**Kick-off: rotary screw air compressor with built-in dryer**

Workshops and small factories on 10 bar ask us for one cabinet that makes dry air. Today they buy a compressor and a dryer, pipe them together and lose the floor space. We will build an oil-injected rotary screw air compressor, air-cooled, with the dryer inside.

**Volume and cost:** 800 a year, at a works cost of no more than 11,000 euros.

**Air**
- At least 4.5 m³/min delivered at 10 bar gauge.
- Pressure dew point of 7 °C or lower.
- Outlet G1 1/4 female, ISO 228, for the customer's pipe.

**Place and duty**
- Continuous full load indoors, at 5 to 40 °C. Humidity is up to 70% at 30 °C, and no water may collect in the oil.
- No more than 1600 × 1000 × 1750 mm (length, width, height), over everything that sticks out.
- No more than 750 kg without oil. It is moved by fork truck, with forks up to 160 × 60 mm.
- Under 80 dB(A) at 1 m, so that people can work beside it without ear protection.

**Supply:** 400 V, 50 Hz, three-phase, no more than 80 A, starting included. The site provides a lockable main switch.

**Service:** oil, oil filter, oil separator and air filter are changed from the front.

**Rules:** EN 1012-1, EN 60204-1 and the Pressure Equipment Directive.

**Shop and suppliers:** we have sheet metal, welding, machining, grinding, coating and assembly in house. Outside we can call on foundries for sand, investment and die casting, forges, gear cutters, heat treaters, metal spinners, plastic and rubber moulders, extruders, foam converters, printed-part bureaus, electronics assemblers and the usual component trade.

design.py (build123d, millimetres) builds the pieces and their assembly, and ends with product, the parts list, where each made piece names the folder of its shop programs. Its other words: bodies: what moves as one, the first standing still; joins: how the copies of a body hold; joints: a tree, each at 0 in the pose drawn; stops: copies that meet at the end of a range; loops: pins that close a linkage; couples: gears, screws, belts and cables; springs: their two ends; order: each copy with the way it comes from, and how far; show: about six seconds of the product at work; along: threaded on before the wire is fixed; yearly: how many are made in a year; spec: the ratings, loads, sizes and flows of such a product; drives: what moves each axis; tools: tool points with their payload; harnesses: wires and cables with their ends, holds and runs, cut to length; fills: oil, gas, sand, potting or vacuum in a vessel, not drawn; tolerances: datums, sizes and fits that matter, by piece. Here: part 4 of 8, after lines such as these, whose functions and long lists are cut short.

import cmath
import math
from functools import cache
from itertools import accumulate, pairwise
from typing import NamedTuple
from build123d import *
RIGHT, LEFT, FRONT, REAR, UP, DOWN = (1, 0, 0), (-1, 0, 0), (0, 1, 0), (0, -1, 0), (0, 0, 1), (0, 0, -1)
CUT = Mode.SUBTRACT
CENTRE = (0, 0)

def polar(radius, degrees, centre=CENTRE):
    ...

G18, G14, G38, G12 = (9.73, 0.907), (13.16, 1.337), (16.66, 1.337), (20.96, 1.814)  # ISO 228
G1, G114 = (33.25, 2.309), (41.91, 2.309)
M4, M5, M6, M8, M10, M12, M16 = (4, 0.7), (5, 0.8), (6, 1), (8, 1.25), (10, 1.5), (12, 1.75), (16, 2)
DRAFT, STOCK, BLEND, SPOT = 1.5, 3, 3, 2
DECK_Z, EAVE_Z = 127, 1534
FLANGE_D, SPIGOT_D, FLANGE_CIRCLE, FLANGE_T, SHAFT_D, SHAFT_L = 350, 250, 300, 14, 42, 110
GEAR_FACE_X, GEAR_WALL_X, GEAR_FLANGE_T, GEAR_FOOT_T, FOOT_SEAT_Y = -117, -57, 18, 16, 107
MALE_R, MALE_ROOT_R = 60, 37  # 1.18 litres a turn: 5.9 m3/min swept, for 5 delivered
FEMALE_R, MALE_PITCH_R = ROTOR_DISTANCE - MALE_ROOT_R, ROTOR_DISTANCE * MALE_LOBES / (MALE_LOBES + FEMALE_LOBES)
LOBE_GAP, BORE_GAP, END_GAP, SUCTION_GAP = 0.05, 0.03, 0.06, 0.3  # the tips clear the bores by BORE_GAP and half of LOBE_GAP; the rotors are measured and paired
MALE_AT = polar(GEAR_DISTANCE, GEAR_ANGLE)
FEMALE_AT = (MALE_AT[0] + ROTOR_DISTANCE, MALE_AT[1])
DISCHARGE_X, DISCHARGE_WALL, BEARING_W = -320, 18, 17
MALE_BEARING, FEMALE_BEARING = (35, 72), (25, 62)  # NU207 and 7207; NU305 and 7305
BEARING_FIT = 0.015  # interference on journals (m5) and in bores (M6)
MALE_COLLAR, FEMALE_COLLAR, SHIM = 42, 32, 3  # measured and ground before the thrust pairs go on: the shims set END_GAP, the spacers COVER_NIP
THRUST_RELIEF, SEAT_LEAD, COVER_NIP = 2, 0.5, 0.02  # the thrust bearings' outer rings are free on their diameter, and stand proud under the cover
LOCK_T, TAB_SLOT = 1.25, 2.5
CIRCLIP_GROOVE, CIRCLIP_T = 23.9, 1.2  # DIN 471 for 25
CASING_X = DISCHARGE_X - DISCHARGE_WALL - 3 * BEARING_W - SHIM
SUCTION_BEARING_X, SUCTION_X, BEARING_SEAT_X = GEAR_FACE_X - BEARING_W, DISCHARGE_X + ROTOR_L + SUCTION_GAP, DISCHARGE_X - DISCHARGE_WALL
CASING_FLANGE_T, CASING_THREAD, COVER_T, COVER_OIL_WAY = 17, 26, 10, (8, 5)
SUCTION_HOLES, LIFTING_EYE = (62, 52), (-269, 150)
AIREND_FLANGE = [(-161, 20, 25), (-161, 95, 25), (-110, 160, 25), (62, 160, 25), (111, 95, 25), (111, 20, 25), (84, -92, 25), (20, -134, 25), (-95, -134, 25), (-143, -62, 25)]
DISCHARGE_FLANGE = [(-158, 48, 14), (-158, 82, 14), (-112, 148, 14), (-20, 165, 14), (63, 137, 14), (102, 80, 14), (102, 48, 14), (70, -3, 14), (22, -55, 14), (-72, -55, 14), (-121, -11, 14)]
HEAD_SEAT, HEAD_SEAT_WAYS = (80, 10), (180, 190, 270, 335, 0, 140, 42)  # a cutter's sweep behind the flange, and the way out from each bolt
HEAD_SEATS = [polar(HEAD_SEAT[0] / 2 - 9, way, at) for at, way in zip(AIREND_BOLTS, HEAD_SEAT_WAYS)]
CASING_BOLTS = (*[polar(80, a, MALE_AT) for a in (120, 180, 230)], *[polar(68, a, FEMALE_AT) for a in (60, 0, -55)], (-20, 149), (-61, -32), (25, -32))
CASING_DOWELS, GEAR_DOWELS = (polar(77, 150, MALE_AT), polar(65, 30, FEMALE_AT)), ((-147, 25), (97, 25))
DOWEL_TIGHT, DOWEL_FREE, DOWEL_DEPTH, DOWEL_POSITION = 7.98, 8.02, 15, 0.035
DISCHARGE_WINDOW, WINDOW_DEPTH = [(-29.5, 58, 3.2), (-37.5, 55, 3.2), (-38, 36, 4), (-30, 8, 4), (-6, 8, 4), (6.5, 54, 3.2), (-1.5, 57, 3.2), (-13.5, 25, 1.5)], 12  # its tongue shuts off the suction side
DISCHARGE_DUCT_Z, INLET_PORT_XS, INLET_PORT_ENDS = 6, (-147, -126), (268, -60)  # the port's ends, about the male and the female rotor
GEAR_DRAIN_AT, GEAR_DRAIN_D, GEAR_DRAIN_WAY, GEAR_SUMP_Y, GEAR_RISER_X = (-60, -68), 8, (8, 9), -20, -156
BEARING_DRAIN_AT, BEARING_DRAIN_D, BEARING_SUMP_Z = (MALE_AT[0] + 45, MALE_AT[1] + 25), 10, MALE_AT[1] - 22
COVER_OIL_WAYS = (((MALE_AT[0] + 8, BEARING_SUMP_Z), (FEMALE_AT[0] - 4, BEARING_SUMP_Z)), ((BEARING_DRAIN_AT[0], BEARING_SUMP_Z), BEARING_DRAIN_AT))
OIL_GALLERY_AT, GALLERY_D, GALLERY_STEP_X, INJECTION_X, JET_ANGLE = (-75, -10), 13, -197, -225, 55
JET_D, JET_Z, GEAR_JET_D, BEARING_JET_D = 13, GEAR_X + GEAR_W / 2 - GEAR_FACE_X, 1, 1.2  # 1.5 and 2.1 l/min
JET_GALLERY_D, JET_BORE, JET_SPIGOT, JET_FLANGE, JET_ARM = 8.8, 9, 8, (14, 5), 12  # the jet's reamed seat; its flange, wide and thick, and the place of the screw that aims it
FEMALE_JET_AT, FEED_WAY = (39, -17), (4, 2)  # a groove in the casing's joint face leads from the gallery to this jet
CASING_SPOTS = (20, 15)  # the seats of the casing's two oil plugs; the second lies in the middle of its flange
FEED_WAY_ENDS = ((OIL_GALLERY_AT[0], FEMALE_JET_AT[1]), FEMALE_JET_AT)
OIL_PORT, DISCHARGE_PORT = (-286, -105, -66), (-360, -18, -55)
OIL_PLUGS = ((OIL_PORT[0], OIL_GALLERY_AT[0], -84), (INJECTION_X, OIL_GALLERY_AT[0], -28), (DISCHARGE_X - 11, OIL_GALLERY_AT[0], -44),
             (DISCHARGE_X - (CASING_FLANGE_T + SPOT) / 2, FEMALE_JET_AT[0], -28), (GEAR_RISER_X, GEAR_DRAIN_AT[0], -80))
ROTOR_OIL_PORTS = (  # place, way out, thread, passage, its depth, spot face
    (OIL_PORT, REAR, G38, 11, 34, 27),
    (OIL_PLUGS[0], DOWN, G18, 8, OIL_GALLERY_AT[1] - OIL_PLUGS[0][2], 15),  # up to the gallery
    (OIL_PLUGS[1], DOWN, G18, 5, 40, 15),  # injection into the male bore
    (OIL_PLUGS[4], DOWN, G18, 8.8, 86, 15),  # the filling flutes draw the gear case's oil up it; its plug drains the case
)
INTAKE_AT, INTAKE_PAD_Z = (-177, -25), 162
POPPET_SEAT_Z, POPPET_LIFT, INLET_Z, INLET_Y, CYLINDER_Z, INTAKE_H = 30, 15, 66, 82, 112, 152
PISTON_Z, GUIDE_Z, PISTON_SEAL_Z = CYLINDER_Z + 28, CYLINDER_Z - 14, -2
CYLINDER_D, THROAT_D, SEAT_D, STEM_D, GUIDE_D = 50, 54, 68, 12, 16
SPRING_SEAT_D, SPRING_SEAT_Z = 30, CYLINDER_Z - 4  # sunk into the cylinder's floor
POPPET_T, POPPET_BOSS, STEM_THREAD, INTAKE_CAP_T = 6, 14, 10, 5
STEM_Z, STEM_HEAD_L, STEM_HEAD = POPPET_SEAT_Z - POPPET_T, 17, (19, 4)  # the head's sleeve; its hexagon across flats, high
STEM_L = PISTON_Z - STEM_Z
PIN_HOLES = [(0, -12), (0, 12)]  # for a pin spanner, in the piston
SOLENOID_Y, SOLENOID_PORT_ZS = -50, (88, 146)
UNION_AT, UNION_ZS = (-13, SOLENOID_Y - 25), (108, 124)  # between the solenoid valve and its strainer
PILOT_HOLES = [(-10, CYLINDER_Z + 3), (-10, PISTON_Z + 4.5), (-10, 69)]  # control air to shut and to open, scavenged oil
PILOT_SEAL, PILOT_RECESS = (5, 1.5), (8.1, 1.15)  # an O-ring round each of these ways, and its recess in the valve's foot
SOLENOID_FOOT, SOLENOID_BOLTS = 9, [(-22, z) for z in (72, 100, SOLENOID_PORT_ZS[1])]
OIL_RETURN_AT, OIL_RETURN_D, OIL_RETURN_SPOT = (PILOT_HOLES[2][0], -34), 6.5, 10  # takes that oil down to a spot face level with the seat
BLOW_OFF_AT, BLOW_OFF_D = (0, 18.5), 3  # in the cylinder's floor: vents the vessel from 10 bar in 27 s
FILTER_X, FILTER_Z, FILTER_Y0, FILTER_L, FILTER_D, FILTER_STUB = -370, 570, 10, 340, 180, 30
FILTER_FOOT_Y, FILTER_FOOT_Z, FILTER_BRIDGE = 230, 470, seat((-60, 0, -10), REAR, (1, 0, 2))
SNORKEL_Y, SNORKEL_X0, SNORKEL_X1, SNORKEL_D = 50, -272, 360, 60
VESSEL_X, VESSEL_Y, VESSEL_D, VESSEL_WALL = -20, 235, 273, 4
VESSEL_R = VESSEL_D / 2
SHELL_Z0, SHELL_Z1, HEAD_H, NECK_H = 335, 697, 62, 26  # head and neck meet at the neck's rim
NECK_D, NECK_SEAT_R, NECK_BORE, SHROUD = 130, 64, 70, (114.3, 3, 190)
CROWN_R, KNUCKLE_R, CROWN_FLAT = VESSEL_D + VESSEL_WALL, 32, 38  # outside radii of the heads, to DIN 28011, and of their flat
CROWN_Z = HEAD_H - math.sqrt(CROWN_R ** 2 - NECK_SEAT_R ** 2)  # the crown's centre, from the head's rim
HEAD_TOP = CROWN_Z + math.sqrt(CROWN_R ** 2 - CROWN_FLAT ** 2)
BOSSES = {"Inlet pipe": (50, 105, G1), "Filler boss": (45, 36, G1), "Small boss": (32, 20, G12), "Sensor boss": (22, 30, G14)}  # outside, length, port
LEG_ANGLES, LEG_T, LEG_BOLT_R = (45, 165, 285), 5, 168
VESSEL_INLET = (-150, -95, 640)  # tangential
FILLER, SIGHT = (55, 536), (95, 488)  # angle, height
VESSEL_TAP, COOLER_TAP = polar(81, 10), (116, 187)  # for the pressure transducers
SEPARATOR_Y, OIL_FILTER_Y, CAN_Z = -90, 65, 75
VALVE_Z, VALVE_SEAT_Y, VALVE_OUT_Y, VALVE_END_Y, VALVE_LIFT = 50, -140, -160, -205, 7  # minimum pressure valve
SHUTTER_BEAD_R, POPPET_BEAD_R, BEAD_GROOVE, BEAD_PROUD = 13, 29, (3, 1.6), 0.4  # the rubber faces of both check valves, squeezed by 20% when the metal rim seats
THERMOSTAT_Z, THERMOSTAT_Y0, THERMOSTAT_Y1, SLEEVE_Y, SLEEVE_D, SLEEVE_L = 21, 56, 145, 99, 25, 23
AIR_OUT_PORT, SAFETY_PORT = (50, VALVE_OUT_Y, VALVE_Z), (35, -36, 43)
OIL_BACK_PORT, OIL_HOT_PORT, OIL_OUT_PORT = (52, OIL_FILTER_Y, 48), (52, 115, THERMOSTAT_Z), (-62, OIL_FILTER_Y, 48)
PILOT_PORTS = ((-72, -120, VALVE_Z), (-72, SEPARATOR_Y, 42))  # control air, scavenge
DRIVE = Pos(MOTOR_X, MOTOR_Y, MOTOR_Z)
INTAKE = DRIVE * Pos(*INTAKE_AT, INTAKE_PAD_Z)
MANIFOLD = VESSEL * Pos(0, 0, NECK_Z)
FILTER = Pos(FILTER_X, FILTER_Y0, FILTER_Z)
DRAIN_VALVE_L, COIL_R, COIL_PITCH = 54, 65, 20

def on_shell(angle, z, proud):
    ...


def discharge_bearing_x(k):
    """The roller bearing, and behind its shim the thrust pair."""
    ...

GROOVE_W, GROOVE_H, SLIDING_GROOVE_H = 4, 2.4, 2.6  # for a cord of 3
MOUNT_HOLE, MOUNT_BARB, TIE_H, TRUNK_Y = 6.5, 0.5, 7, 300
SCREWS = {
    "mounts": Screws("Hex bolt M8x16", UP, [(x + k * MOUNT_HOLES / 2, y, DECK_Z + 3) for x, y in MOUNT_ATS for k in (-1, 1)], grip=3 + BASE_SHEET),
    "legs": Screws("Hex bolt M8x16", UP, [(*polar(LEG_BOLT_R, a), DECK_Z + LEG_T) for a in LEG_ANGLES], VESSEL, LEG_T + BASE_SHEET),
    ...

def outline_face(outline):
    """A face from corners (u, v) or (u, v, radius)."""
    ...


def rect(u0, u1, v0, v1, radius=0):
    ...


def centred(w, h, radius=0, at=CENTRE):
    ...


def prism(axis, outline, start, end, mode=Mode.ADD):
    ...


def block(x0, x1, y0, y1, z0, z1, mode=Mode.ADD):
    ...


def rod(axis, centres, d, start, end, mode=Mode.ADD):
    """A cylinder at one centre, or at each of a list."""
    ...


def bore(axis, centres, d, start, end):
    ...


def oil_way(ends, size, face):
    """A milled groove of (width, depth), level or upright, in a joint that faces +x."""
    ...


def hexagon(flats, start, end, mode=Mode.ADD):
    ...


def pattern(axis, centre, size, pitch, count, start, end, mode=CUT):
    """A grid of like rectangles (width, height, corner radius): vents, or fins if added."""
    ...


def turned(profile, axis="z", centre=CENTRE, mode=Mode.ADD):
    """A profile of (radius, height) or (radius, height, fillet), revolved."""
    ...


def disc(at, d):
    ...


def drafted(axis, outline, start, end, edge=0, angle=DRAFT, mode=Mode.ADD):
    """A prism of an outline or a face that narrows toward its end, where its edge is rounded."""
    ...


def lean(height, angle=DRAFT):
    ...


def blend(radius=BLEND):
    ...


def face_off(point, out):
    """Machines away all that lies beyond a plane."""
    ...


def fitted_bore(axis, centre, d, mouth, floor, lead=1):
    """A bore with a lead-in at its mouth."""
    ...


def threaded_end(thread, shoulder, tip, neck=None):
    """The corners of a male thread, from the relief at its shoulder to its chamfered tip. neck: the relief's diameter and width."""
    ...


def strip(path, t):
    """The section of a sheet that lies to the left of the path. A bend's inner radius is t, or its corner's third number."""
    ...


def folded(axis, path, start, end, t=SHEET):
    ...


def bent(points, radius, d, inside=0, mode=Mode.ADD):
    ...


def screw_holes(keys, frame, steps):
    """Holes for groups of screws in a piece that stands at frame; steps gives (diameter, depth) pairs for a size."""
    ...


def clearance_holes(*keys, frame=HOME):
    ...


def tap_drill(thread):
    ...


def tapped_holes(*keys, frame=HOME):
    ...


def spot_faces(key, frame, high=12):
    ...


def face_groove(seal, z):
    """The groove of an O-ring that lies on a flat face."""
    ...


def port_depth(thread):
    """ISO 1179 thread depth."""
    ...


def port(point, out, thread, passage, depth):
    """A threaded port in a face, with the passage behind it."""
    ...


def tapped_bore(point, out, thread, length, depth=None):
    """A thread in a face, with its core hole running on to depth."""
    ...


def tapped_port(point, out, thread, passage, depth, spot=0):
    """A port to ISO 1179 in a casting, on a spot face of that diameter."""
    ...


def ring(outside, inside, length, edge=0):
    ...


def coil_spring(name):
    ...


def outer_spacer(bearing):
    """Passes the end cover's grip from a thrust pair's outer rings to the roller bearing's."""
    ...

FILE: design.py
def make_bearing_spacer():
    return outer_spacer(FEMALE_BEARING)


def make_male_spacer():
    return outer_spacer(MALE_BEARING)


def flange_section(face, back, low, high):
    """A flange of the rotor housing from the side: thickest at the parting, with stock on its face and under its bolts."""
    way, parting = math.copysign(1, back - face), MALE_AT[1]
    below, above = lean(parting - low, 1), lean(high - parting, 1)
    out, inner = face - way * (SPOT + below), back + way * (SPOT + below)
    return [(out + way * below, low), (out, parting), (out + way * above, high), (inner - way * above, high), (inner, parting, 300), (inner - way * below, low)]


def crossed(section, side):
    """What a section seen along x and an outline seen along y have in common."""
    with BuildPart() as body:
        prism("x", section, min(p[0] for p in side) - 1, max(p[0] for p in side) + 1)
        prism("y", side, min(p[0] for p in section) - 1, max(p[0] for p in section) + 1, Mode.INTERSECT)
    return body.part


def web(y, root, tip, outline):
    """A rib that thins from its root to its tip, with rounded edges."""
    plate = crossed([(y - 8, root), (y - 8 + lean(tip - root, 1.2), tip), (y + 8 - lean(tip - root, 1.2), tip), (y + 8, root)], outline)
    return plate.fillet(3, plate.edges().filter_by(Axis.Y, reverse=True))

def crowned(outline):
    """Gives the upright sides of a flange their draft from the parting."""
    points = []
    for (y, z, radius), (next_y, next_z, _) in zip(outline, outline[1:] + outline[:1]):
        points += [(y, z, radius)] + [(y + math.copysign(lean(next_z - z, 1), y), MALE_AT[1], 100)] * (y == next_y)
    return points


def suction_hood():
    """Lies over the suction end of both bores; its edge follows the lobes' helix."""
    x0, y0, y1, top, back, parting = INTAKE_AT[0] - 53, INTAKE_AT[1] - 55, INTAKE_AT[1] + 55, INTAKE_PAD_Z + STOCK, GEAR_FACE_X + 1, MALE_AT[1]
    section = [(-135, 10, 30), (-137, parting, 100), (-136, 92, 40), (y0 - 0.5, 146, 12), (y0, top), (y1, top), (y1 + 0.5, 146, 12), (83, 88, 40), (84, parting, 100), (82, 20, 30), (45, -15, 20), (-100, -25, 20)]
    hood = crossed(section, [(x0, top), (x0 - 1, 118, 60), (SUCTION_BEARING_X - 42, 48, 120), (SUCTION_BEARING_X - 14, -26), (back, -26), (back, top)])
    rim = hood.edges().filter_by(Axis.X, reverse=True).filter_by(Axis.Y, reverse=True)
    return hood.fillet(8, [edge for edge in rim if edge.center().X < back - 0.1 and edge.center().Z < top - 0.1])


def rotor_housing_body():
    """The outside of the casting, parted through both rotors' axes."""
    neck, back, top, gallery_y = DISCHARGE_X + 18, SUCTION_BEARING_X, INTAKE_PAD_Z + STOCK, OIL_GALLERY_AT[0]
    flush = [(y, top if z > 150 else z, radius) for y, z, radius in AIREND_FLANGE]
    flanges = [crossed(crowned(flush), flange_section(GEAR_FACE_X, back, -135, top + 1)), crossed(crowned(DISCHARGE_FLANGE), flange_section(DISCHARGE_X, neck, -56, top + 1))]
    lug = web(-50, 100, 180, [(neck - 10, 105, 5), (neck - 10, 147, 5), (neck + 44, 176, 18), (neck + 56, 140, 10), (neck + 58, 105, 5)])
    ribs = [web(y, 41, -120, [(neck - 10, 40, 5), (neck - 10, -8, 5), (neck + 52, -50, 40), (back + 10, low, 5), (back + 10, 40, 5)]) for y, low in ((-98, -112), (38, -108))]
    hood = suction_hood()
    with BuildPart() as body:
        for at, radius in ((MALE_AT, MALE_R + 9), (FEMALE_AT, FEMALE_R + 9)):
            rod("x", at, 2 * radius, neck - 2, back)
        blend(8)
        for feature, radius in ((hood, 5), (flanges, 4), ([lug, *ribs], 3.5)):
            add(feature)
            blend(radius)
        drafted("z", rect(neck - 4, back + 4, gallery_y - 23, gallery_y + 14), 20, OIL_PLUGS[1][2] - SPOT, 4)
        blend()
        drafted("z", rect(neck - 10, OIL_PORT[0] + 19, OIL_PORT[1] - 5, gallery_y + 27, 5), 20, OIL_PLUGS[0][2] - SPOT, 3)
        drafted("z", rect(GEAR_RISER_X - 14, back + 8, GEAR_DRAIN_AT[0] - 14, GEAR_DRAIN_AT[0] + 14, 7), 10, OIL_PLUGS[4][2] - SPOT, 3)
        blend(2.5)
    return body.part


def inlet_port():
    """Runs round both bearings' bosses in the suction end wall, and keeps each flute open until it is full."""
    bridge = [(y, z + 12) for y, z in (FEMALE_AT, MALE_AT)]
    shut = [MALE_AT, *[polar(100, angle, at) for angle, at in zip(INLET_PORT_ENDS, (MALE_AT, FEMALE_AT))], FEMALE_AT]
    with BuildSketch() as opening:
        add([outline_face([(-116, 90), (-80, 130, 20), (30, 130, 20), (66, 82)]), disc(MALE_AT, 2 * MALE_R + 4), disc(FEMALE_AT, 2 * FEMALE_R + 8)])
        add([disc(MALE_AT, MALE_BEARING[1] + 12), disc(FEMALE_AT, FEMALE_BEARING[1] + 12), outline_face(shut + bridge)], mode=CUT)
        fillet([corner for corner in opening.vertices() if corner.Y < MALE_AT[1] - 1 or abs(corner.Y - bridge[0][1]) < 0.01], BLEND)
    return opening.face()


def rotor_housing_core(prints=12):
    """Both rotor bores with their stock, the suction chamber with the inlet port, and the intake throat."""
    start, end, parting = DISCHARGE_X - prints, SUCTION_X - STOCK, MALE_AT[1]
    opening = Solid.extrude(Plane.YZ.offset(INLET_PORT_XS[0]) * inlet_port(), (INLET_PORT_XS[1] - INLET_PORT_XS[0], 0, 0))
    chamber = crossed([(-127, parting), (-126, 92, 30), (-77, 136, 10), (26, 136, 10), (73, 84, 30), (74, parting)],
                      [(INTAKE_AT[0] - 43, 137), (INTAKE_AT[0] - 43, 121, 30), (INTAKE_AT[0] + 2, parting - 1), (end - 1, parting - 1), (end - 3, 137)])
    with BuildPart() as core:
        add(chamber)
        fillet([edge for edge in core.edges().filter_by(Axis.X, reverse=True) if edge.center().Z > parting + 1], 5)
        for at, radius, collar in zip((MALE_AT, FEMALE_AT), (MALE_R, FEMALE_R), SUCTION_HOLES):
            turned([(0, start), (radius - STOCK, start), (radius - STOCK, end, BLEND), (collar / 2 - STOCK, end), (collar / 2 - STOCK, GEAR_FACE_X + prints), (0, GEAR_FACE_X + prints)], "x", at)
        add(opening.fillet(2.5, opening.edges().filter_by(Axis.X, reverse=True)))
        drafted("z", disc(INTAKE_AT, 66), 120, INTAKE_PAD_Z + prints)
    return core.part


def make_rotor_housing():
    with BuildPart() as housing:
        add(rotor_housing_body())
        add(rotor_housing_core(), mode=CUT)
        face_off((DISCHARGE_X, 0, 0), LEFT)
        face_off((GEAR_FACE_X, 0, 0), RIGHT)
        block(INTAKE_AT[0] - 56, GEAR_FACE_X, -FLANGE_D / 2, FLANGE_D / 2, INTAKE_PAD_Z, INTAKE_PAD_Z + STOCK, CUT)
        bore("y", LIFTING_EYE, 16, -62, -38)
        bore("x", HEAD_SEATS, HEAD_SEAT[0], SUCTION_BEARING_X - HEAD_SEAT[1], SUCTION_BEARING_X)
        for at, radius, collar, bearing in zip((MALE_AT, FEMALE_AT), (MALE_R, FEMALE_R), SUCTION_HOLES, (MALE_BEARING, FEMALE_BEARING)):
            bore("x", at, 2 * (radius + BORE_GAP), DISCHARGE_X, SUCTION_X)
            bore("x", at, collar, SUCTION_X, SUCTION_BEARING_X)
            fitted_bore("x", at, bearing[1] - BEARING_FIT, GEAR_FACE_X, SUCTION_BEARING_X)
        bore("x", CENTRE, 50, GEAR_FACE_X - 10, GEAR_FACE_X)  # room for the wheel's bolt
        oil_way((GEAR_DRAIN_AT, (GEAR_SUMP_Y, GEAR_DRAIN_AT[1])), GEAR_DRAIN_WAY, GEAR_FACE_X)  # from the gear case's floor to the riser
        bore("x", GEAR_DRAIN_AT, GEAR_DRAIN_D, GEAR_RISER_X, GEAR_FACE_X)
        fitted_bore("x", OIL_GALLERY_AT, JET_BORE, GEAR_FACE_X, GEAR_FACE_X - JET_SPIGOT - 2, SEAT_LEAD)
        bore("x", OIL_GALLERY_AT, JET_GALLERY_D, GALLERY_STEP_X, GEAR_FACE_X)  # the oil gallery
        turned([(0, DISCHARGE_X), (GALLERY_D / 2, DISCHARGE_X), (GALLERY_D / 2, GALLERY_STEP_X), (0, GALLERY_STEP_X + 0.3 * GALLERY_D)], "x", OIL_GALLERY_AT, CUT)
        for oil_port in ROTOR_OIL_PORTS:
            tapped_port(*oil_port)
        bore("x", CASING_DOWELS, DOWEL_TIGHT, DISCHARGE_X, DISCHARGE_X + DOWEL_DEPTH)
        bore("x", GEAR_DOWELS, DOWEL_FREE, SUCTION_BEARING_X - 6, GEAR_FACE_X)
        bore("x", CASING_BOLTS, M10[0], DISCHARGE_X, DISCHARGE_X + CASING_THREAD)
        bore("x", CASING_BOLTS, tap_drill(M10), DISCHARGE_X, DISCHARGE_X + CASING_THREAD + 3)
        tapped_holes("intake", "retainer", "gear jet", frame=DRIVE)
        clearance_holes("airend", frame=DRIVE)
    return housing.part


def bearing_eight(male_d, female_d, waist=8):
    """Two circles on the rotors' axes, blended into one outline."""
    with BuildSketch() as eight:
        add([disc(MALE_AT, male_d), disc(FEMALE_AT, female_d)])
        fillet([corner for corner in eight.vertices() if abs(corner.Y - MALE_AT[1]) > 1], waist)
    return eight.face()


def discharge_casing_casting():
    """Parted at its joint face."""
    face, (_, y, z) = DISCHARGE_X + STOCK, DISCHARGE_PORT
    flange = [(u, v - 4 if v == z else v, radius) for u, v, radius in DISCHARGE_FLANGE]
    with BuildSketch() as boss:
        add([bearing_eight(117, 107), outline_face(rect(y - 31, y + 31, z - 8, 50))])
        fillet([corner for corner in boss.vertices() if z + 10 < corner.Y < 50], 8)
    with BuildPart() as casting:
        rod("x", MALE_AT, 400, DISCHARGE_X - CASING_FLANGE_T - SPOT, face)
        drafted("x", boss.face(), face, CASING_X - STOCK)
        blend()
        drafted("x", flange, face, CASING_X - STOCK, mode=Mode.INTERSECT)
        drafted("x", rect(-140, -90, -20, 140, 4), face, face - 15, 2)  # its corners stand out as two fins
        blend(2)
        for at, collar, (_, outside) in ((MALE_AT, MALE_COLLAR, MALE_BEARING), (FEMALE_AT, FEMALE_COLLAR, FEMALE_BEARING)):
            drafted("x", disc(at, outside - 2 * STOCK), CASING_X - STOCK, BEARING_SEAT_X - STOCK, BLEND, mode=CUT)
            drafted("x", disc(at, collar - 2 * STOCK), BEARING_SEAT_X - STOCK, face, mode=CUT)
    return casting.part


def make_discharge_casing():
    x, y, z = DISCHARGE_PORT
    with BuildPart() as casing:
        add(discharge_casing_casting())
        for point, out in (((DISCHARGE_X, 0, 0), RIGHT), ((CASING_X, 0, 0), LEFT), (DISCHARGE_PORT, DOWN)):
            face_off(point, out)
        for at, collar, (_, outside) in ((MALE_AT, MALE_COLLAR, MALE_BEARING), (FEMALE_AT, FEMALE_COLLAR, FEMALE_BEARING)):
            bore("x", at, outside + THRUST_RELIEF, CASING_X, discharge_bearing_x(0) - SHIM + 0.5)
            fitted_bore("x", at, outside - BEARING_FIT, discharge_bearing_x(0) - SHIM + 0.5, BEARING_SEAT_X, SEAT_LEAD)
            bore("x", at, outside - 8, BEARING_SEAT_X, BEARING_SEAT_X + 5)
            bore("x", at, collar + 0.2, BEARING_SEAT_X, DISCHARGE_X)
        # a jet feeds each rotor's bearings from behind; the flutes that open above the mesh draw the oil off the cover's floor
        for plug_at, spot, depth in zip(OIL_PLUGS[2:4], CASING_SPOTS, (80, 78)):
            bore("z", plug_at[:2], spot, z, plug_at[2])
            tapped_port(plug_at, DOWN, G18, tap_drill(G18), depth)
        oil_way(FEED_WAY_ENDS, FEED_WAY, DISCHARGE_X)
        bore("x", [OIL_GALLERY_AT, FEMALE_JET_AT], BEARING_JET_D, OIL_PLUGS[2][0], DISCHARGE_X)
        bore("x", BEARING_DRAIN_AT, BEARING_DRAIN_D, CASING_X, DISCHARGE_X)
        prism("x", DISCHARGE_WINDOW, DISCHARGE_X - WINDOW_DEPTH, DISCHARGE_X, CUT)  # the lobes uncover it at the end of the squeeze
        bore("x", (y, DISCHARGE_DUCT_Z), 30, x - 16, DISCHARGE_X)
        tapped_port(DISCHARGE_PORT, DOWN, G1, 28, DISCHARGE_DUCT_Z - z)
        bore("x", CASING_DOWELS, DOWEL_FREE, DISCHARGE_X - CASING_FLANGE_T - SPOT, DISCHARGE_X)
        spot_faces("casing", DRIVE)
        clearance_holes("casing", frame=DRIVE)
        tapped_holes("cover", frame=DRIVE)
    return casing.part


def end_cover_casting():
    back = CASING_X - COVER_T - SPOT
    with BuildPart() as casting:
        drafted("x", bearing_eight(114, 104), CASING_X + STOCK, back, 2)
        for at, room in ((MALE_AT, 62), (FEMALE_AT, 53)):
            drafted("x", disc(at, room + 11), back, CASING_X - 21, 5)
            drafted("x", disc(at, room), CASING_X + STOCK, CASING_X - 14, BLEND, mode=CUT)
        blend()
    return casting.part


def make_end_cover():
    """Closes the bearing bores and clamps the thrust bearings' outer rings."""
    with BuildPart() as cover:
        add(end_cover_casting())
        face_off((CASING_X, 0, 0), RIGHT)
        for ends in COVER_OIL_WAYS:
            oil_way(ends, COVER_OIL_WAY, CASING_X)
        spot_faces("cover", DRIVE)
        clearance_holes("cover", frame=DRIVE)
    return cover.part


def rolling_sizes(bearing):
    """Radius of the rolling elements' circle, and their own radius."""
    return sum(bearing) / 4, (bearing[1] - bearing[0]) / 8


def bearing_inner(bearing, balls=False):
    circle, roller = rolling_sizes(bearing)
    with BuildPart() as inner:
        turned([(bearing[0] / 2, 0, -0.6), (circle - roller - 0.03, 0), (circle - roller - 0.03, BEARING_W), (bearing[0] / 2, BEARING_W, -0.6)])
        if balls:
            with Locations((0, 0, BEARING_W / 2)):
                Torus(circle, roller + 1.05, mode=CUT)
    return inner.part


def bearing_outer(bearing, balls=False):
    """The outer ring with its set of rollers or balls."""
    circle, roller = rolling_sizes(bearing)
    with BuildPart() as outer:
        lip = circle + roller - (0 if balls else 1.5)
        turned([(lip, 0), (bearing[1] / 2, 0, -0.6), (bearing[1] / 2, BEARING_W, -0.6), (lip, BEARING_W)])
        with Locations((0, 0, BEARING_W / 2)), PolarLocations(circle, int(circle / 2.1), start_angle=10):
            if balls:
                Sphere(roller + 1, rotation=(0, 90, 0))
            else:
                Cylinder(roller, 10, rotation=(0, 0, 180))
    return outer.part


def locknut(thread, lock):
    outside, width, _ = lock
    with BuildPart() as nut:
        turned([(thread[0] / 2, 0), (outside / 2 - 4, 0), (outside / 2, 2), (outside / 2, width), (thread[0] / 2, width)])
        with PolarLocations(outside / 2, 4):
            Box(4, 5, 2 * width, mode=CUT)
    return nut.part


def lock_washer(thread, lock):
    """DIN 5406: its inner tab lies in the shaft's slot, and an outer one is bent into the nut."""
    inner, outer, tab = thread[0] / 2 + 0.05, lock[0] / 2, lock[2] / 2 - 0.05
    with BuildPart() as washer:
        turned(rect(inner, outer - 4, 0, LOCK_T))
        block(inner - TAB_SLOT + 0.1, inner + 1, -tab, tab, 0, LOCK_T)
        with Locations((0, 0, LOCK_T / 2)), PolarLocations(outer - 2, 12, 360 / 13, 360 * 12 / 13):
            Box(6, 4.5, LOCK_T)
        folded("y", [(outer - 5, 0), (outer - 0.6, 0, 0.5), (outer - 0.6, 6)], -2.4, 2.4, LOCK_T)
    return washer.part


def make_circlip():
    with BuildPart() as clip:
        turned(rect(CIRCLIP_GROOVE / 2, 15, 0, CIRCLIP_T))
        block(0, 16, -1.5, 1.5, 0, CIRCLIP_T, CUT)
    return clip.part


def make_oil_plug():
    with BuildPart() as plug:
        turned([(0, -8), (G18[0] / 2, -8), (G18[0] / 2, 0), (7, 0), (7, 3), (0, 3)])
        hexagon(5, -2, 3, CUT)
    return plug.part


# ======== Intake valve and air filter


def both_halves(x0, x1, y0, y1, radius):
    """A rectangle across the parting at x = 0, with draft toward both ends."""
    return [(x0, y0 + lean(x0), radius), (0, y0, 100), (x1, y0 + lean(x1), radius), (x1, y1 - lean(x1), radius), (0, y1, 100), (x0, y1 - lean(x0), radius)]


def intake_body_outside():
    """Parted through the axes of barrel and inlet."""
    top, mouth = INTAKE_H + STOCK, INLET_Y + STOCK
    with BuildSketch() as barrel:
        add([disc(CENTRE, 90), outline_face(both_halves(-30, 10, SOLENOID_Y - STOCK, -20, 3))])
        fillet([corner for corner in barrel.vertices() if -46 < corner.Y < -20], BLEND)
    with BuildPart() as body:
        turned([(0, -STOCK), (80, -STOCK), (80, 12), (0, 18)])
        extrude(barrel.sketch, amount=top)
        turned([(0, 0), (33, 0), (33, mouth), (0, mouth + 1.5)], "y", (0, INLET_Z))
        blend()
        prism("y", both_halves(-60, 60, -STOCK, top, 0), -90, 90, Mode.INTERSECT)
        with BuildPart(mode=CUT):
            rod("z", CENTRE, 180, -STOCK, 25)
            prism("z", both_halves(-50, 50, SOLENOID_Y - STOCK, 51, 10), -STOCK, 25, CUT)
    return body.part


def intake_body_cores(prints=5):
    """The air way round the poppet, and the cylinder."""
    throat, cylinder, under, over = THROAT_D / 2 - SPOT, CYLINDER_D / 2 - SPOT, POPPET_SEAT_Z - SPOT, POPPET_SEAT_Z + 6
    with BuildPart() as cores:
        turned([(0, -prints), (39, -prints), (39, under, 3), (throat, under + 0.5), (throat, over), (37, over + 1, 3), (37, GUIDE_Z - 4, 3), (0, GUIDE_Z - SPOT)])
        block(-40, 40, -40, OIL_RETURN_AT[1] + 6.5, over, GUIDE_Z, CUT)  # leaves metal round the oil return
        rod("y", (0, INLET_Z), 52, 0, INLET_Y + prints)
        turned([(0, CYLINDER_Z + SPOT), (cylinder, CYLINDER_Z + 3, 3), (cylinder, INTAKE_H + prints), (0, INTAKE_H + prints)])
    return cores.part


def make_intake_body():
    with BuildPart() as body:
        add(intake_body_outside())
        add(intake_body_cores(), mode=CUT)
        for point, out in (((0, 0, 0), DOWN), ((0, 0, INTAKE_H), UP), ((0, INLET_Y, 0), FRONT), ((0, SOLENOID_Y, 0), REAR)):
            face_off(point, out)
        for d, z in ((SEAT_D, POPPET_SEAT_Z), (THROAT_D, POPPET_SEAT_Z + 8), (GUIDE_D, CYLINDER_Z)):
            bore("z", CENTRE, d, 0, z)
        fitted_bore("z", CENTRE, CYLINDER_D, INTAKE_H, CYLINDER_Z)
        bore("z", CENTRE, SPRING_SEAT_D, SPRING_SEAT_Z, CYLINDER_Z)
        bore("y", PILOT_HOLES[:2], 4, SOLENOID_Y, -15)
        bore("y", PILOT_HOLES[2], 4, SOLENOID_Y, OIL_RETURN_AT[1])
        bore("z", OIL_RETURN_AT, OIL_RETURN_SPOT, 0, POPPET_SEAT_Z)
        bore("z", OIL_RETURN_AT, OIL_RETURN_D, 0, PILOT_HOLES[2][1] + 2)
        bore("z", BLOW_OFF_AT, BLOW_OFF_D, GUIDE_Z - 5, CYLINDER_Z)
        face_groove("Intake flange O-ring", 0)
        face_groove("Intake cap O-ring", INTAKE_H)
        spot_faces("intake", INTAKE)
        clearance_holes("intake", frame=INTAKE)
        tapped_holes("intake cap", "solenoid", "solenoid foot", frame=INTAKE)
    return body.part


def bead_groove(radius, way):
    """In a valve's face at z = 0, whose metal lies that way along z."""
    width, depth = BEAD_GROOVE
    turned(rect(radius - width / 2, radius + width / 2, 0, way * depth), mode=CUT)


def valve_bead(radius, way):
    """Vulcanised to the floor of that groove, with room to bulge beside it; drawn free."""
    half, depth = BEAD_GROOVE[0] / 2, BEAD_GROOVE[1]
    side = [(half, depth, 0), (half, depth - 0.4, 0), (half - 0.3, depth - 0.4, 0), (0.45, -BEAD_PROUD, 0.5)]
    with BuildPart() as bead:
        turned([(radius + r, way * z, corner) for r, z, corner in side] + [(radius - r, way * z, corner) for r, z, corner in side[::-1]])
    return bead.part


def make_poppet_seal():
    return valve_bead(POPPET_BEAD_R, -1)


def make_intake_poppet():
    """Floats on its stem, so that it is the check valve too: its spring shuts it as soon as the airend stops drawing."""
    with BuildPart() as poppet:
        turned([(STEM_D / 2, -POPPET_T), (31.5, -POPPET_T, -2), (31.5, 0), (9, 0, 3), (9, POPPET_BOSS, -0.5), (STEM_D / 2, POPPET_BOSS)])
        bead_groove(POPPET_BEAD_R, -1)
    return poppet.part


def make_stem_head():
    """Seats the poppet's spring, and lifts the poppet onto its seat to unload; z points down."""
    flats, high = STEM_HEAD
    with BuildPart() as head:
        turned([(0, -STEM_HEAD_L), (7.2, -STEM_HEAD_L, -0.3), (7.2, 0), (10.8, 0), (10.8, high, -1), (0, high)])
        hexagon(flats, -STEM_HEAD_L, high, Mode.INTERSECT)
        tapped_bore((0, 0, -STEM_HEAD_L), DOWN, M8, STEM_THREAD + 2)
    return head.part


def make_poppet_spring():
    return coil_spring("Poppet spring")


def make_intake_stem():
    radius, tip = STEM_D / 2 - 0.03, STEM_L + STEM_THREAD
    with BuildPart() as stem:
        turned([(0, -STEM_THREAD), *threaded_end(M8, 0, -STEM_THREAD)[::-1], (radius, 0, -0.3), (radius, STEM_L, -0.3), *threaded_end(M8, STEM_L, tip), (0, tip)])
    return stem.part


def make_intake_guide():
    """Guides the poppet's stem; its collar centres the spring."""
    foot, outer = GUIDE_Z - SPOT - SPRING_SEAT_Z, GUIDE_D / 2 + 0.025
    with BuildPart() as guide:
        turned([(STEM_D / 2, foot), (outer - 0.4, foot), (outer, foot + 1.5), (outer, 0), (10.5, 0), (10.5, 14, -1), (STEM_D / 2, 14)])
    return guide.part


def make_intake_piston():
    """Vessel air above it opens the poppet to its stop; below it, the air shuts the poppet against suction and blows off, until the vessel idles at 1.5 bar."""
    skirt, radius = CYLINDER_Z + POPPET_LIFT - PISTON_Z, CYLINDER_D / 2
    with BuildPart() as piston:
        turned([(M8[0] / 2, 0), (16, 0), (16, skirt), (21, skirt, -0.5), (21, -7), (radius - 0.05, -7, -0.5), (radius - 0.05, 2.5, -0.5),
                (20, 2.5), (20, 10, -0.5), (M8[0] / 2, 10)])
        turned(centred(2 * SLIDING_GROOVE_H, GROOVE_W, at=(radius, PISTON_SEAL_Z)), mode=CUT)
        bore("z", PIN_HOLES, 4, 6, 10)
    return piston.part


def make_intake_cap():
    with BuildPart() as cap:
        rod("z", CENTRE, 90, 0, INTAKE_CAP_T)
        bore("z", [p[:2] for p in SCREWS["intake cap"].points], 6.6, 0, INTAKE_CAP_T)
    return cap.part


def make_intake_spring():
    return coil_spring("Intake spring")


def make_solenoid_valve():
    y, (_, middle), (control, load, oil), top = SOLENOID_Y, UNION_AT, PILOT_HOLES, UNION_ZS[0]
    with BuildPart() as valve:
        prism("y", rect(-30, 0, 64, top, 3), y - 42, y)
        prism("y", [(-30, 61, 3), (0, 61, 3), (0, 126, 3), (10, 136, 3), (10, INTAKE_H, 3), (-30, INTAKE_H, 3)], y - SOLENOID_FOOT, y)
        bore("y", PILOT_HOLES, PILOT_RECESS[0], y - PILOT_RECESS[1], y)
        prism("x", rect(y - 42, y - 8, 66, 104, 5), -50, -30)  # coil
        pattern("y", (-41, 85), (18, 2), (1, 13), (1, 2), y - 42, y - 40.5)
        rod("x", (middle, 85), 14, -55, -50)
        port((0, middle, SOLENOID_PORT_ZS[0]), RIGHT, G18, 5, 13)
        bent([(oil[0], middle, SOLENOID_PORT_ZS[0]), (oil[0], middle, oil[1]), (oil[0], y, oil[1])], 3, 4, mode=CUT)
        bore("y", load, 4, y - 4, y)  # the ways of the energised valve are left out
        bent([(*UNION_AT, top), (*UNION_AT, top - 7), (control[0], y - 4.5, top - 7), (control[0], y - 4.5, control[1]), (control[0], y, control[1])], 3, 4, mode=CUT)
        bore("y", SOLENOID_BOLTS[:2], 9.5, y - 42, y - 40)
        clearance_holes("solenoid", "solenoid foot", frame=INTAKE)
    return valve.part


def make_solenoid_union():
    with BuildPart() as union:
        hexagon(27, *UNION_ZS)
        bore("z", CENTRE, 4, *UNION_ZS)
    return union.part


def make_solenoid_strainer():
    foot, inlet = UNION_ZS[1], (UNION_AT[1], SOLENOID_PORT_ZS[1])
    with BuildPart() as strainer:
        rod("z", UNION_AT, 20, foot, inlet[1])
        prism("x", centred(24, 24, 5, inlet), -32, 0)
        rod("y", SOLENOID_BOLTS[2], 11, inlet[0], SOLENOID_Y - SOLENOID_FOOT)
        port((0, *inlet), RIGHT, G18, 5, 16)
        bore("z", UNION_AT, 4, foot, inlet[1])
        clearance_holes("solenoid", frame=INTAKE)
    return strainer.part


def make_filter_bracket():
    y = FILTER_FOOT_Y
    with BuildPart() as bracket:
        folded("x", [(y + 45, FILTER_FOOT_Z), (y, FILTER_FOOT_Z), (y, DECK_Z), (y + 45, DECK_Z)], FILTER_X - 55, FILTER_X + 55, 3)
        clearance_holes("filter bracket", "filter")
    return bracket.part


def make_air_filter_housing():
    radius, inlet = FILTER_D / 2, (SNORKEL_Y - FILTER_Y0, 0)
    with BuildPart() as housing:
        turned([(0, -FILTER_STUB), (33, -FILTER_STUB), (33, 0), (radius, 0, 16), (radius, FILTER_L - 80), (radius + 4, FILTER_L - 80), (radius + 4, FILTER_L - 70), (0, FILTER_L - 70)], "y")
        for y in (FILTER_L - 145, FILTER_L - 130):  # ribs
            turned(centred(4, 3, 1, (radius, y)), "y")
        rod("x", inlet, SNORKEL_D - 10, 0, SNORKEL_X0 + 25 - FILTER_X)
        block(-48, 48, FILTER_FOOT_Y + 10 - FILTER_Y0, FILTER_FOOT_Y + 42 - FILTER_Y0, FILTER_FOOT_Z - FILTER_Z, -70)
        turned([(0, -FILTER_STUB), (30, -FILTER_STUB), (30, 3), (radius - 3, 3, 13), (radius - 3, FILTER_L), (0, FILTER_L)], "y", mode=CUT)
        bore("x", inlet, SNORKEL_D - 15, 0, 130)
        prism(Plane(FILTER_BRIDGE), centred(10, 12, 1), 0, TIE_H)  # for a cable tie
        prism(Plane(FILTER_BRIDGE), centred(5.2, 12), 2, TIE_H - 2.5, CUT)
        screw_holes(["filter"], FILTER, lambda s: [(s.d, s.length + 1)])
    return housing.part


def make_air_filter_cover():
    radius = FILTER_D / 2
    with BuildPart() as cover:
        turned(strip([(radius + 3, FILTER_L - 70), (radius + 1, FILTER_L - 6, 18), (50, FILTER_L - 6), (44, FILTER_L), (0, FILTER_L)], 3), "y")
        for r, y in ((64, FILTER_L - 6), (26, FILTER_L)):  # stiffening rings
            turned(centred(3, 3, 1, (r, y)), "y")
        rod("y", CENTRE, 6, FILTER_L - 1, FILTER_L + 1)
        slide = Plane(origin=(0, 0, 0), x_dir=FRONT, z_dir=(-2, 0, -3))  # it locks the cover's bayonet
        prism(slide, rect(FILTER_L - 68, FILTER_L - 8, -11, 11, 2), radius + 0.5, radius + 7)
        prism(slide, rect(FILTER_L - 12, FILTER_L - 6, -16, 16, 2), radius + 2, radius + 14)
    return cover.part


def make_air_filter_element():
    pleats = [polar(70 if k % 2 else 52, 7.5 * k) for k in range(48)]
    with BuildPart() as element:
        prism("y", pleats, 13, FILTER_L - 19)
        for y0 in (3, FILTER_L - 19):
            rod("y", CENTRE, 142, y0, y0 + 10)
        bore("y", CENTRE, 96, 3, FILTER_L - 19)
    return element.part


def make_intake_hose():
    """A moulded offset from the filter to the intake valve."""
    start, end = (INTAKE * Pos(0, INLET_Y, INLET_Z)).position, (FILTER * Pos(0, -FILTER_STUB, 0)).position
    shift, cuff = end - start, 24
    stations = [start + Vector(shift.X * ease, shift.Y * k / 6, shift.Z * ease) for k in range(7) for ease in [(1 - math.cos(math.pi * k / 6)) / 2]]
    with BuildPart() as hose:
        for d, mode in ((76, Mode.ADD), (66, CUT)):
            loft([Face(Wire.make_circle(d / 2, Plane(origin=at, x_dir=RIGHT, z_dir=REAR))) for at in stations], mode=mode)
            rod("y", (start.X, start.Z), d, start.Y - cuff, start.Y, mode)
            rod("y", (end.X, end.Z), d, end.Y, end.Y + cuff, mode)
    return hose.part


def make_corrugated_hose():
    """Brings cool air from beyond the baffle to the filter."""
    length, crest, pitch, cuff = SNORKEL_X1 - SNORKEL_X0, SNORKEL_D / 2, 12, 32
    wave = [(crest - 3 * (1 - k % 2), cuff + k * pitch / 2) for k in range(2 * (length - cuff) // pitch + 1)]
    with BuildPart() as hose:
        turned([(crest - 5, length), (crest - 5, 0), (crest - 3, 0), *wave])
    return hose.part


def hose_clip(d):
    with BuildPart() as clip:
        turned(rect(d / 2, d / 2 + 0.8, -6, 6))
        block(d / 2 + 0.4, d / 2 + 9, -10, 10, -6, 6)
    return clip.part


# ======== Separator vessel


def make_vessel_shell():
    with BuildPart() as shell:
        turned(rect(VESSEL_R - VESSEL_WALL, VESSEL_R, SHELL_Z0, SHELL_Z1))
        bore("x", VESSEL_INLET[1:], BOSSES["Inlet pipe"][0], VESSEL_INLET[0], 0)
        for place, boss in ((FILLER, "Filler boss"), (SIGHT, "Small boss")):
            bore(Plane(on_shell(*place, 0)), CENTRE, BOSSES[boss][0], -15, 1)
    return shell.part


def make_vessel_shroud():
    """Hangs under the neck: the mixture must swirl down round it, and drops its oil before it turns up."""
    d, wall, length = SHROUD
    return ring(d, d - 2 * wall, length)


def under_crown(radius):
    return CROWN_Z + math.sqrt((CROWN_R - VESSEL_WALL) ** 2 - radius ** 2)

def dished_head(hole):
    """Skirt, knuckle and crown, with a flat round the hole; it bears 140 MPa at most when the safety valve lifts."""
    turn = math.degrees(math.acos((VESSEL_R - KNUCKLE_R) / (CROWN_R - KNUCKLE_R)))
    _, skirt = polar(CROWN_R - KNUCKLE_R, turn, (0, CROWN_Z))
    with BuildSketch(Plane.XZ) as wall:
        with BuildLine():
            for t in (0, VESSEL_WALL):
                radius, top = CROWN_R - t, HEAD_TOP - t
                flat, knuckle = (math.sqrt(radius ** 2 - (top - CROWN_Z) ** 2), top), polar(radius, turn, (0, CROWN_Z))
                Line((hole / 2, top), flat)
                RadiusArc(flat, knuckle, radius)
                RadiusArc(knuckle, (VESSEL_R - t, skirt), KNUCKLE_R - t)
                Line((VESSEL_R - t, skirt), (VESSEL_R - t, 0))
            Line((hole / 2, HEAD_TOP), (hole / 2, HEAD_TOP - VESSEL_WALL))
            Line((VESSEL_R, 0), (VESSEL_R - VESSEL_WALL, 0))
        make_face()
    revolve(wall.sketch, Axis.Z)


def make_vessel_top_head():
    with BuildPart() as head:
        dished_head(NECK_BORE)
        bore("z", VESSEL_TAP, BOSSES["Sensor boss"][0], 0, HEAD_H)
    return head.part


def make_vessel_bottom_head():
    with BuildPart() as head:
        dished_head(BOSSES["Small boss"][0])
    return head.part


def make_vessel_neck():
    """A pad that sits on the crown with its rim, and is welded there and in its bore."""
    hollow = HEAD_TOP - HEAD_H
    with BuildPart() as neck:
        turned([(NECK_BORE / 2, hollow), (NECK_SEAT_R - 20, hollow), (NECK_SEAT_R, 0), (NECK_D / 2, 0), (NECK_D / 2, NECK_H, -0.5), (NECK_BORE / 2, NECK_H, -0.5)])
        face_groove("Neck O-ring", NECK_H)
        tapped_holes("manifold", frame=MANIFOLD * Pos(0, 0, -NECK_H))
    return neck.part


def make_vessel_leg():
    with BuildPart() as leg:
        folded("y", [(VESSEL_R, SHELL_Z0 + 70), (VESSEL_R, DECK_Z), (LEG_BOLT_R + 14, DECK_Z)], -20, 20, LEG_T)
        bore("z", (LEG_BOLT_R, 0), 9, DECK_Z, DECK_Z + LEG_T)
    return leg.part


def weld_boss(name):
    d, length, thread = BOSSES[name]
    with BuildPart() as boss:
        turned([(0, -length), (d / 2, -length, -0.5), (d / 2, 0, -0.5), (0, 0)])
        tapped_bore((0, 0, 0), UP, thread, port_depth(thread), length)
    return boss.part


def make_inlet_pipe():
    return weld_boss("Inlet pipe")


def make_filler_boss():
    return weld_boss("Filler boss")


def make_small_boss():
    return weld_boss("Small boss")


def make_sensor_boss():
    return weld_boss("Sensor boss")


def make_pressure_transducer():
    with BuildPart() as transducer:
        turned([(0, -11), (G14[0] / 2, -11), (G14[0] / 2, 0), (9, 0), (9, 36, 2), (6, 36), (6, 46), (0, 46)])
        hexagon(19, 0, 9)
    return transducer.part


def make_filler_plug():
    with BuildPart() as plug:
        rod("z", CENTRE, G1[0], -16, 0)
        hexagon(41, 0, 14)
    return plug.part


def make_sight_glass():
    with BuildPart() as glass:
        rod("z", CENTRE, G12[0], -12, 0)
        hexagon(30, 0, 9)
        bore("z", CENTRE, 18, 6, 9)
    return glass.part


def make_drain_valve():
    with BuildPart() as valve:
        rod("z", CENTRE, G12[0], -12, 0)
        hexagon(27, 0, DRAIN_VALVE_L)
        rod("x", (0, 26), 16, 0, 22)
        bore("x", (0, 26), 8.1, 10, 22)
        bore("x", (0, 26), 11.1, 10, 13)
        bore("z", CENTRE, 14, -12, 18)
        port((0, 0, DRAIN_VALVE_L), UP, G12, 14, DRAIN_VALVE_L - 34)
    return valve.part


def make_drain_lever():
    with BuildPart() as lever:
        rod("x", (0, 26), 8, 10.1, 23)
        rod("x", (0, 26), 11, 10.1, 12.9)
        prism("x", centred(50, 14, 6, (0, 26)), 22.1, 32)
    return lever.part


def make_drain_cap():
    """Screwed on the drain hose's end: a second barrier behind the ball valve."""
    with BuildPart() as cap:
        hexagon(19, -17, 0)
        bore("z", CENTRE, G14[0], -port_depth(G14), 0)
    return cap.part


def port_lug(y0, y1, low, radius):
    """The outline of a boss that runs up into the seats of the cans."""
    return [(y0, low, radius), (y1, low, radius), (y1, CAN_Z + 15, 5), (y0, CAN_Z + 15, 5)]


def manifold_outside():
    """Parted through the axes of both cans and both valves."""
    top, start, end = CAN_Z + STOCK, VALVE_SEAT_Y + 6, THERMOSTAT_Y1 + STOCK
    side = [(start, 72, 6), (start, 16, 8), (-96, 16, 8), (-76, -20, 6), (end, -20, 6), (end, 44, 6), (104, 44, 6), (104, 72, 6), (36, 72, 6), (36, 44, 6), (-6, 44, 6), (-6, 90, 6), (-60, 90, 6), (-60, 72, 6)]
    height, oil_lug, air = both_halves(-80, 80, -STOCK - 1, top + 1, 0), port_lug(OIL_FILTER_Y - 18, OIL_FILTER_Y + 18, 30, 17), 23.5
    bosses = [  # port, outline, radius of its edge
        (AIR_OUT_PORT, [(VALVE_OUT_Y - air, VALVE_Z - air, 23), (-116, VALVE_Z - air, 10), (-116, VALVE_Z + air, 5), (VALVE_OUT_Y - air, VALVE_Z + air, 23)], 0),
        (OIL_BACK_PORT, oil_lug, 0), (OIL_OUT_PORT, oil_lug, 0), (OIL_HOT_PORT, disc(OIL_HOT_PORT[1:], 32), 0),
        (PILOT_PORTS[0], port_lug(PILOT_PORTS[0][1] - 12, PILOT_PORTS[1][1] + 12, 30, 10), 0),
        (SAFETY_PORT, port_lug(SAFETY_PORT[1] - 19, SAFETY_PORT[1] + 17, 5, 6), 2),
    ]
    with BuildPart() as body:
        drafted("x", side, 0, 22, 3)
        turned([(0, -11), (65, -11, 4), (65, 15, 4), (0, 21)])
        face_off((0, 0, 0), LEFT)
        blend(4)
        mirror(about=Plane.YZ)
        for y, radius in ((SEPARATOR_Y, 70), (OIL_FILTER_Y, 50)):
            turned([(0, CAN_Z - 21), (radius, CAN_Z - 14, 4), (radius, top + 2), (0, top + 2)], centre=(0, y))
        prism("y", height, VALVE_END_Y, end + 1, Mode.INTERSECT)
        turned([(0, VALVE_END_Y - STOCK - 1), (27, VALVE_END_Y - SPOT), (27, VALVE_SEAT_Y + 16, 4), (0, VALVE_SEAT_Y + 30)], "y", (0, VALVE_Z))
        blend(3.5)
        for (x, _, _), outline, edge in bosses:
            with BuildPart():
                drafted("x", outline, 0, x + math.copysign(SPOT, x), edge)
                prism("y", height, VALVE_END_Y, end + 1, Mode.INTERSECT)
            blend()
    return body.part


def manifold_cores(prints=8):
    """Wet air rises from the vessel to the separator's rim; clean air runs from its middle to the valve."""
    riser = strip([(-29, -prints), (-29, 18, 10), (-60, 48, 10), (-60, CAN_Z + prints)][::-1], 18)
    well, chamber, mouth = VALVE_Z - 10, VALVE_SEAT_Y - SPOT, VALVE_END_Y - prints
    with BuildPart() as cores:
        for way in (-1, 1):
            drafted("x", riser, 0, way * 13, 5)
        bent([(0, SEPARATOR_Y, CAN_Z + prints), (0, SEPARATOR_Y, well), (0, SEPARATOR_Y - 22, well), (0, VALVE_SEAT_Y + 10, VALVE_Z), (0, chamber - 1, VALVE_Z)], 12, 20)
        turned([(0, chamber), (20, chamber, 4), (20, chamber - 16, 4), (13, chamber - 20), (13, mouth), (0, mouth)], "y", (0, VALVE_Z))
    return cores.part
